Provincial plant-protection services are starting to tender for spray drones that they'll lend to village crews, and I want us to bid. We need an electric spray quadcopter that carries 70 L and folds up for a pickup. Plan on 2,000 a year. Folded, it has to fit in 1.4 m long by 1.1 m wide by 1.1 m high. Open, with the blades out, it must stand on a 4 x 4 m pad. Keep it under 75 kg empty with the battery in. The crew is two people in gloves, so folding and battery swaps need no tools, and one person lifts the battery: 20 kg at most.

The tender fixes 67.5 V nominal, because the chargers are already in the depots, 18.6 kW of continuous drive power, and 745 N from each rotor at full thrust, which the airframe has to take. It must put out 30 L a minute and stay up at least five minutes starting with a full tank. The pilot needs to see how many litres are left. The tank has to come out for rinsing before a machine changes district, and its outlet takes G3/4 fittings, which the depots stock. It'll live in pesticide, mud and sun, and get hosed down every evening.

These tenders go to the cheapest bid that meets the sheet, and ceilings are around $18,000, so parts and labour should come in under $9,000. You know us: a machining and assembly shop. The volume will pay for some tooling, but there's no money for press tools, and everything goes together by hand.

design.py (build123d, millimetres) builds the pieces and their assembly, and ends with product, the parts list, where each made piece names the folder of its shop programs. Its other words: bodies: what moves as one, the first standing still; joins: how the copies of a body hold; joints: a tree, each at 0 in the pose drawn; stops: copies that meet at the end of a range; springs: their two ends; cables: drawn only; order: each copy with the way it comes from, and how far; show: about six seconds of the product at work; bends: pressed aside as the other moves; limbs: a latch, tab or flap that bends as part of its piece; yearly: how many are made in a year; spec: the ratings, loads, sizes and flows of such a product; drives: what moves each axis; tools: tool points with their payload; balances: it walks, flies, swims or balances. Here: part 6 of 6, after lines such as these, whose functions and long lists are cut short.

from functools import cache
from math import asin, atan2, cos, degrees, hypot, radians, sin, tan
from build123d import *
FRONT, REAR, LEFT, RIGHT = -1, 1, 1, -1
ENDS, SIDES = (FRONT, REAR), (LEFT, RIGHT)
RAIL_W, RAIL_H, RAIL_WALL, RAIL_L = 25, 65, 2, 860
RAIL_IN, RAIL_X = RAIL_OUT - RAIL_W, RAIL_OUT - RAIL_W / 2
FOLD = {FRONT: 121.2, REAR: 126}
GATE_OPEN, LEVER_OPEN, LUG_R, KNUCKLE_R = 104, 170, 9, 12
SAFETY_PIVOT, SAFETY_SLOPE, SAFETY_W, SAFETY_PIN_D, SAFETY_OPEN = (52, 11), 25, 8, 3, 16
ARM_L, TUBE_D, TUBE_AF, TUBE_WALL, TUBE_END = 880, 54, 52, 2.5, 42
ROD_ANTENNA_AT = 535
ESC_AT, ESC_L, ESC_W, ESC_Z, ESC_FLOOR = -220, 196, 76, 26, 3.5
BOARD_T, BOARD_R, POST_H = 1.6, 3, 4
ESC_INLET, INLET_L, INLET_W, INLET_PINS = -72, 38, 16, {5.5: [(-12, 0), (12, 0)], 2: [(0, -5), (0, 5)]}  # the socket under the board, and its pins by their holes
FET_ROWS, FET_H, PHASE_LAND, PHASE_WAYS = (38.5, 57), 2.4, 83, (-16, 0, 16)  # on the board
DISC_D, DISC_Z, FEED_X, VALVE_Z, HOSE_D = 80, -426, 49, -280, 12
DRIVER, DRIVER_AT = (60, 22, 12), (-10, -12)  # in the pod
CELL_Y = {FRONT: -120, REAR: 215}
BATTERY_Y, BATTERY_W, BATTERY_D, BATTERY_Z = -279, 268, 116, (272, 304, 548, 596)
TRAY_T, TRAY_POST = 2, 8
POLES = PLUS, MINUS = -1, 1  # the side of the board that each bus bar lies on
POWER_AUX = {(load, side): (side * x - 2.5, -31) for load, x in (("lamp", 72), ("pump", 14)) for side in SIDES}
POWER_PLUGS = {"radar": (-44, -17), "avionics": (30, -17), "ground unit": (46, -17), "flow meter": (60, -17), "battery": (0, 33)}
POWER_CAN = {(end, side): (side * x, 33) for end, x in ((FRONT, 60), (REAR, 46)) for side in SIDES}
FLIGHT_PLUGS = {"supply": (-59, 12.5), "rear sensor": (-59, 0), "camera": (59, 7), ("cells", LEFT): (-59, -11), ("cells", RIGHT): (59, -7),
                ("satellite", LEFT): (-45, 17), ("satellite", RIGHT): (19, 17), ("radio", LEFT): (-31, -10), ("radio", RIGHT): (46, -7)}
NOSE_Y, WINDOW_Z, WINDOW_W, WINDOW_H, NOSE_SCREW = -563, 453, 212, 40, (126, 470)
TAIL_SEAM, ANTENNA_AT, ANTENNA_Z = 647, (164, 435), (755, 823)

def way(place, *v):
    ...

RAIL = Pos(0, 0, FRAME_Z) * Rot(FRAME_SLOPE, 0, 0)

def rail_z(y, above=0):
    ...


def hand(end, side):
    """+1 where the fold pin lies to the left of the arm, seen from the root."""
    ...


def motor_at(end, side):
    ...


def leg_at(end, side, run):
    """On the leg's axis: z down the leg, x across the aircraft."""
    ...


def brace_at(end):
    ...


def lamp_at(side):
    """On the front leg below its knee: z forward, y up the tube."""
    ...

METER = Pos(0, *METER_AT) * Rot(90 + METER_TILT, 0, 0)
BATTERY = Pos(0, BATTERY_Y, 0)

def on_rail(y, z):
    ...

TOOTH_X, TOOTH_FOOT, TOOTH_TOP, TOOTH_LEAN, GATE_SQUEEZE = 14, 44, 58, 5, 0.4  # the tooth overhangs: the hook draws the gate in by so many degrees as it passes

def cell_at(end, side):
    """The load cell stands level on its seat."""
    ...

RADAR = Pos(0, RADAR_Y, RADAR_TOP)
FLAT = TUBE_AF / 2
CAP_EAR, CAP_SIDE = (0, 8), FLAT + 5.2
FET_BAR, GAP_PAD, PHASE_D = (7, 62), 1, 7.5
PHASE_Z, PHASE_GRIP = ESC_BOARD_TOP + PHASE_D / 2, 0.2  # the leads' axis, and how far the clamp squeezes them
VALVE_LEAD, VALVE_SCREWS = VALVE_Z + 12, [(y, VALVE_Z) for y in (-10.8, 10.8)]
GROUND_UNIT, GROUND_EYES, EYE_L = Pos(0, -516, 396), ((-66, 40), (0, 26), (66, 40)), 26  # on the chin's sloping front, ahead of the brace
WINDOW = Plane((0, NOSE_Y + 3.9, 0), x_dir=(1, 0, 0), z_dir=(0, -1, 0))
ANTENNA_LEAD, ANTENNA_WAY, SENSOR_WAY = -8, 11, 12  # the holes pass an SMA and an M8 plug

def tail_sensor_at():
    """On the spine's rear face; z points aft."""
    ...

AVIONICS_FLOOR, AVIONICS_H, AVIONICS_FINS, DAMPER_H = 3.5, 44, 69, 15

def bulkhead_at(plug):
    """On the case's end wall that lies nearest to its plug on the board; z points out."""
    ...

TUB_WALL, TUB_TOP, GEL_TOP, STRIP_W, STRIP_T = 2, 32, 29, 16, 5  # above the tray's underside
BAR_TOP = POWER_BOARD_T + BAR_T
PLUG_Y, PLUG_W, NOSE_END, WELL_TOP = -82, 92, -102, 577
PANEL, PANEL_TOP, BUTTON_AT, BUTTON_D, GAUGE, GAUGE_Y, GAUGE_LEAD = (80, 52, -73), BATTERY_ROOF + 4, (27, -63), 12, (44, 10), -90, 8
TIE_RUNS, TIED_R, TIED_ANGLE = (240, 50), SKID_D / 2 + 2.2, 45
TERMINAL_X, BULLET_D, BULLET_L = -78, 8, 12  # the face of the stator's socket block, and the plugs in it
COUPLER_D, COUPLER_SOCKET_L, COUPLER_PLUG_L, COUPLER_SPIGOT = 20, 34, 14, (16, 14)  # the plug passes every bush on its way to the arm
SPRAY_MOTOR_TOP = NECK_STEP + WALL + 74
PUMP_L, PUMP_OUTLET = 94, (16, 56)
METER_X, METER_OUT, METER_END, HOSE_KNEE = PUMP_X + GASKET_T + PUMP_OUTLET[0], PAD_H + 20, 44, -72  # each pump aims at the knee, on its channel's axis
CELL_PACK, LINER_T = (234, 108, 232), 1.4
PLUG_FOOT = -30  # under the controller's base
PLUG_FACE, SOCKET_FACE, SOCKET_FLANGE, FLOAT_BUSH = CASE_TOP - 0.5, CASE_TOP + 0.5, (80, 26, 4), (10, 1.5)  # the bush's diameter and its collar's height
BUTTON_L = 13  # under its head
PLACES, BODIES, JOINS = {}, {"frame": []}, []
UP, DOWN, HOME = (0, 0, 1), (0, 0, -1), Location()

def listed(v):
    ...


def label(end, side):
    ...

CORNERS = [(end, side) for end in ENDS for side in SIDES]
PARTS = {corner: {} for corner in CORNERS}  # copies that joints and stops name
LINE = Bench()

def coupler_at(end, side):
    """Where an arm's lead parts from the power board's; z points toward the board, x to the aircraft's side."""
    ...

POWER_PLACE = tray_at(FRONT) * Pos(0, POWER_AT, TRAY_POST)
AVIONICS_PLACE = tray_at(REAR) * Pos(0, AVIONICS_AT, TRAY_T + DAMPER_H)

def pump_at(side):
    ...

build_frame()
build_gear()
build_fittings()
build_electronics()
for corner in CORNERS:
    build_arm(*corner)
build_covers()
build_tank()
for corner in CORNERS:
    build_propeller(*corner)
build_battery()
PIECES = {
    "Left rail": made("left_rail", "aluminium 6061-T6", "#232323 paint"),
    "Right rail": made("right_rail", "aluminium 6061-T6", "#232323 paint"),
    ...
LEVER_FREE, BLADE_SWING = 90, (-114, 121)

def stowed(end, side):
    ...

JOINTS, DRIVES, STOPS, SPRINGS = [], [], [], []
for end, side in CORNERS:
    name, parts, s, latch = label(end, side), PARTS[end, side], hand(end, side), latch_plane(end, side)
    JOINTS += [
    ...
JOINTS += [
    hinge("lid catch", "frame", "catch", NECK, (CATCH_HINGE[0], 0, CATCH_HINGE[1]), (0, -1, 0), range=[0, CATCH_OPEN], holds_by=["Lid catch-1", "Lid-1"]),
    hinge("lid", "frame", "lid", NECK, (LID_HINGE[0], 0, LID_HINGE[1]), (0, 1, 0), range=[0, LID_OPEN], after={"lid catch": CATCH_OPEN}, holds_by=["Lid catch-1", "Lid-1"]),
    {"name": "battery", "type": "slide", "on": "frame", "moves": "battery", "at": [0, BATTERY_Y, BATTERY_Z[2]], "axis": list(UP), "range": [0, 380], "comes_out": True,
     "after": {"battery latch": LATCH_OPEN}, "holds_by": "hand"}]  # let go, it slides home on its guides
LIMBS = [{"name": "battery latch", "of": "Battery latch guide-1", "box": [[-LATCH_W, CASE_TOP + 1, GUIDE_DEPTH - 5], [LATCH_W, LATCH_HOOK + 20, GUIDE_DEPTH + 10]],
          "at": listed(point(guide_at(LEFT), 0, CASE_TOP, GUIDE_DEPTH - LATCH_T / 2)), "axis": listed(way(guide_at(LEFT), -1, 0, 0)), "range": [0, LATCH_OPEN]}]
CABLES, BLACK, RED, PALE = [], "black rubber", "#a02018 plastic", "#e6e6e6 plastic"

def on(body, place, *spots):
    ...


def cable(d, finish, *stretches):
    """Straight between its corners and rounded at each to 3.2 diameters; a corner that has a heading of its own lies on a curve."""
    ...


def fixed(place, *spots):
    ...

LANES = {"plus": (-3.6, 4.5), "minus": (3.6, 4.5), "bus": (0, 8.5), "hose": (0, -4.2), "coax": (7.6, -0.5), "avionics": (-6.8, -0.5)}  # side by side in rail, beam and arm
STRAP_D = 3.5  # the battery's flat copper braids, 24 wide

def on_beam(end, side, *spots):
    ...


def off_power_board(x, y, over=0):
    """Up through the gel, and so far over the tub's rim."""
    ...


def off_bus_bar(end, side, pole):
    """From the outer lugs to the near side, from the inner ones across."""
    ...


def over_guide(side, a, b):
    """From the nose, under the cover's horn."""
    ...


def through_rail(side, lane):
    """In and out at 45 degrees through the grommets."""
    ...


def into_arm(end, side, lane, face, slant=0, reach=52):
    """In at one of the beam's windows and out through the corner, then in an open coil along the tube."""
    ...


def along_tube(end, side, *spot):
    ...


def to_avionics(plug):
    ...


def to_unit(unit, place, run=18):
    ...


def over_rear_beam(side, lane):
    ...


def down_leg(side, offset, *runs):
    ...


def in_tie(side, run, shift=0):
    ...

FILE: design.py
def wire_arm(end, side):
    arm, motor, s = f"{label(end, side)} arm", motor_at(end, side), hand(end, side)
    plug_x, plug_z = ESC_AT + ESC_INLET, ESC_Z + PLUG_FOOT + 6
    starts = [*(off_bus_bar(end, side, pole) for pole in POLES), off_power_board(*POWER_CAN[end, side], 4)]
    for lane, d, finish, start in zip(LANES, (6, 6, 3.5), (RED, BLACK, BLACK), starts):
        a, b = LANES[lane]
        at = (-a, -side * (b - 6)) if end == FRONT else (a, side * (b - 6))
        far, socket, plug, past = fixed(coupler_at(end, side), *((*at, z) for z in (COUPLER_SOCKET_L + (20 if end == FRONT else 80), COUPLER_SOCKET_L, -COUPLER_PLUG_L, -COUPLER_PLUG_L - 16)))
        cable(d, finish, start, fixed(POWER_PLACE, (side * 104, 37 + a, 38 + b)) * (end == REAR), [far, socket])
        feed = [plug] if end == FRONT else [plug, past, *through_rail(side, lane)]
        mouth = (s * a, plug_z + b - LANES["plus"][1])
        cable(d, finish, feed, into_arm(end, side, lane, end, reach=50 + b if end == FRONT else 52), along_tube(end, side, plug_x - INLET_L / 2 - 6, *mouth), on(arm, motor, (plug_x - INLET_L / 2, *mouth)))
    for y in PHASE_WAYS:
        cable(PHASE_D, BLACK, on(arm, motor, *((x, y, ESC_Z + PHASE_Z) for x in (ESC_AT + PHASE_LAND, TERMINAL_X - BULLET_L))))
    if end == FRONT:
        return
    x, y, z, top = DRIVER_AT[0] + DRIVER[0] / 2, CAP_SIDE + DRIVER[2] / 2, DRIVER_AT[1], SPRAY_MOTOR_TOP
    cable(4.5, BLACK, on(arm, motor, (plug_x + INLET_L / 2, 3, plug_z), (-200, 3, plug_z), (-60, 9, -4), (62, 9, -4), (62, y, z + 2), (x, y, z + 2)))
    cable(3.5, BLACK, on(arm, motor, (x, y, z - 3), (58, y, z - 3), (58, 11, -11), (-1.2, 0, -11), (-1.2, 0, top)))
    cable(2.2, BLACK, on(arm, motor, (x, y, z - 7), (54, y, z - 7), (54, 10, -15), (1.8, 0, -15), (1.8, 0, VALVE_LEAD), (FEED_X - 7.8, 0, VALVE_LEAD)))
    cable(2.5, BLACK, to_avionics(("radio", side))[::-1], into_arm(end, side, "coax", -1), on(arm, motor, (ROD_ANTENNA_AT - ARM_L, 0, -4), (ROD_ANTENNA_AT - ARM_L, 0, 6 - FLAT)))
    wire_hose(side)


def wire_hose(side):
    """From the far pump, along the far rail and across behind the tank, so that no bend is tighter than three diameters; it parts at the meter's nut."""
    arm, far = f"{label(REAR, side)} arm", -side
    knee, inlet, outlet, rise = fixed(METER, *((far * METER_X, y, METER_OUT) for y in (HOSE_KNEE, -METER_END, METER_END, 95)))
    cable(HOSE_D, PALE, fixed(pump_at(far), (0, PUMP_OUTLET[1], PUMP_OUTLET[0])), [knee, inlet])
    cable(HOSE_D, PALE, [outlet, rise], fixed(HOME, (far * 95, -205, 520)), through_rail(far, "hose"), on_beam(REAR, side, (0, 56 + 6 * side, 9 * side - 8)), into_arm(REAR, side, "hose", REAR, 40),
          along_tube(REAR, side, -300, -10, -12), on(arm, motor_at(REAR, side), (-220, -10, -12), (-40, -4, 10), (64, 0, 10), (60, 0, -70), (FEED_X, 0, -190), (FEED_X, 0, VALVE_Z + 40)))


def wire_side(side):
    lamp, pump = POWER_AUX["lamp", side], POWER_AUX["pump", side]
    leave_nose = fixed(HOME, (side * 128, -452, 570), (side * 150, -440, 520), (side * 168, -400, 455), (side * 182, -358, 440))
    cable(4, BLACK, off_power_board(lamp[0] + 2.5, lamp[1]), leave_nose, down_leg(side, 28, 290), in_tie(side, TIE_RUNS[0], -7), down_leg(side, 20, 190, 90), in_tie(side, TIE_RUNS[1]),
          fixed(leg_at(FRONT, side, 24), (-side * 16, -14, 0)), to_unit(("Lamp", side), lamp_at(side), 12))
    cable(5, BLACK, off_power_board(pump[0] + 2.5, pump[1], 3), fixed(POWER_PLACE, (side * 92, -14, 31), (side * 104, 38, 31)), over_guide(side, -14, 5), fixed(HOME, (side * 158, -208, 545), (side * 130, -176, 420)), to_unit("Pump", pump_at(side), 30))
    foot = (side * ANTENNA_AT[0] + ANTENNA_LEAD, ANTENNA_AT[1])
    cable(2.5, BLACK, fixed(HOME, (*foot, ANTENNA_Z[0]), (*foot, 705)), to_avionics(("satellite", side)))
    for end in ENDS:
        cell = fixed(cell_at(end, side), (0, -12, 3), (0, -21, 3), (-side * 12, -21, -9))  # forward and down, clear of the tank's eye
        u = on_rail(CELL_Y[end], rail_z(CELL_Y[end]))[0]
        cable(2.5, BLACK, cell, fixed(RAIL, *((side * (RAIL_IN - 4.5), v, RAIL_H / 2 + 2 + 1.5 * end) for v in (u - 26, 320))), over_rear_beam(side, (1 + end) / 2), to_avionics(("cells", side)))
    if side == LEFT:
        start = off_power_board(*POWER_PLUGS["avionics"], 9) + fixed(POWER_PLACE, (90, -6, 37), (100, 32, 36))
    else:
        start = fixed(WINDOW.location, (-40, WINDOW_Z, -24), (-40, WINDOW_Z, -50)) + fixed(HOME, (-130, -480, 540))
    cable(4, BLACK, start, over_guide(side, -9.5, -0.5), through_rail(side, "avionics"), over_rear_beam(side, -1), to_avionics("supply" if side == LEFT else "camera"))


def wire_middle():
    cells, z = BATTERY_Z[1] + CELL_PACK[2], WELL_TOP + 2
    for x, d, finish in ((PLUS * 16, STRAP_D, RED), (MINUS * 16, STRAP_D, BLACK), (0, 2.5, BLACK)):
        cable(d, finish, on("battery", BATTERY, (x, -42, cells + 19), (x, -56, cells + 19), (x, -56, z), (x, PLUG_Y + SOCKET_FLANGE[1] / 2, z)))
    for start in ([(*BUTTON_AT, PANEL_TOP - BUTTON_L)], [(GAUGE_LEAD, GAUGE_Y, PANEL_TOP), (GAUGE_LEAD, GAUGE_Y, z + 8), (GAUGE_LEAD, -52, z + 8)]):
        x, y, _ = start[-1]
        cable(2, BLACK, on("battery", BATTERY, *start, (x, y, cells + 19), (x, -42, cells + 19)))
    for pole, finish in zip(POLES, (RED, BLACK)):
        cable(STRAP_D, finish, on("battery", BATTERY, (pole * 109, 0, cells), (pole * 109, 0, cells + 14), (pole * 95, 0, cells + 14)))
    cable(2, BLACK, off_power_board(*POWER_PLUGS["battery"]), fixed(POWER_PLACE, (0, 48, TUB_TOP - TRAY_POST + 5), (0, 48, BAR_TOP + STRIP_T + 1)))
    cable(4, BLACK, off_power_board(*POWER_PLUGS["radar"]), fixed(HOME, (-124, -462, 571), (-144, -450, 525), (-162, -396, 452), (-182, -353, 440)), down_leg(RIGHT, 32, 290), in_tie(RIGHT, TIE_RUNS[0], 7), down_leg(RIGHT, 24, 200),
          fixed(brace_at(FRONT), (-150, 36, -20), (-70, 30, -30), (0, 30, -34)), to_unit("Radar", RADAR, 28))
    cable(3.5, BLACK, off_power_board(*POWER_PLUGS["ground unit"]), fixed(POWER_PLACE, (50, -52, 27)), fixed(HOME, (50, -506, 535)), to_unit("Ground unit", GROUND_UNIT, 40))
    cable(3.5, BLACK, off_power_board(*POWER_PLUGS["flow meter"]), fixed(POWER_PLACE, (120, -16, 29)), over_guide(LEFT, -10, 10), fixed(HOME, (154, -210, 555), (140, -208, 495), (30, -176, 444)), to_unit("Flow meter", METER))
    cable(3.5, BLACK, fixed(tail_sensor_at(), (0, 0, 0), (0, 0, -14)), fixed(HOME, (40, 483, 708), (140, 481, 700)), to_avionics("rear sensor"))
    for plug, (x, y) in FLIGHT_PLUGS.items():
        lead = fixed(AVIONICS_PLACE * bulkhead_at(plug), (0, 0, -8), (0, 0, -18))
        cable(2, BLACK, lead, fixed(AVIONICS_PLACE, (x, y, AVIONICS_H - 8), (x, y, AVIONICS_FLOOR + POST_H + 6)))


for corner in CORNERS:
    wire_arm(*corner)
for side in SIDES:
    wire_side(side)
wire_middle()


def all_corners(values):
    return {f"{label(*corner)} {joint}": value for corner in CORNERS for joint, value in values.items()}


def folds(end):
    return {f"{label(end, side)} fold": FOLD[end] for side in SIDES}


SPIN = {d["joint"]: 1440 for d in DRIVES}
STOW = {joint: value + SPIN.get(joint, 0) for corner in CORNERS for joint, value in stowed(*corner).items()}
SHOW = [
    {"move": SPIN, "light": True, "seconds": 3, "steady": True},
    {"move": {**STOW, **all_corners({"safety catch": SAFETY_OPEN, "gate": -GATE_SQUEEZE})}, "seconds": 0.6},
    {"move": all_corners({"lever": LEVER_FREE}), "seconds": 0.4},
    {"move": all_corners({"safety catch": 0, "gate": GATE_OPEN}), "seconds": 0.4},
    {"move": folds(FRONT), "seconds": 1},
    {"move": folds(REAR), "seconds": 1}]
THRUST = [{"on": f"Propeller hub-{k + 1}", "newtons": 745, "way": listed(way(motor_at(*corner), *UP))} for k, corner in enumerate(CORNERS)]

product = {
    "name": "Folding 70 L agricultural spray quadcopter",
    "yearly": 2000,
    "pieces": PIECES,
    "bodies": BODIES,
    "joins": JOINS,
    "joints": JOINTS,
    "drives": DRIVES,
    "stops": STOPS,
    "springs": SPRINGS,
    "bends": [[PARTS[REAR, side]["whip"], PARTS[FRONT, side]["blade", k][1]] for side in SIDES for k in (0, 1)],
    "limbs": LIMBS,
    "balances": True,
    "tools": [{"on": "Tank-1", "at": [0, 50, 570], "payload_kg": 70}],  # 15 L a minute to each atomizer; the hoses are among the cables
    "cables": CABLES,
    "order": LINE.steps,
    "show": SHOW,
    "spec": {"grams": 68000, "volts": 67.5, "watts": 18600, "mates": [["Pump bracket-1", "G3/4"]], "loads": THRUST},
}
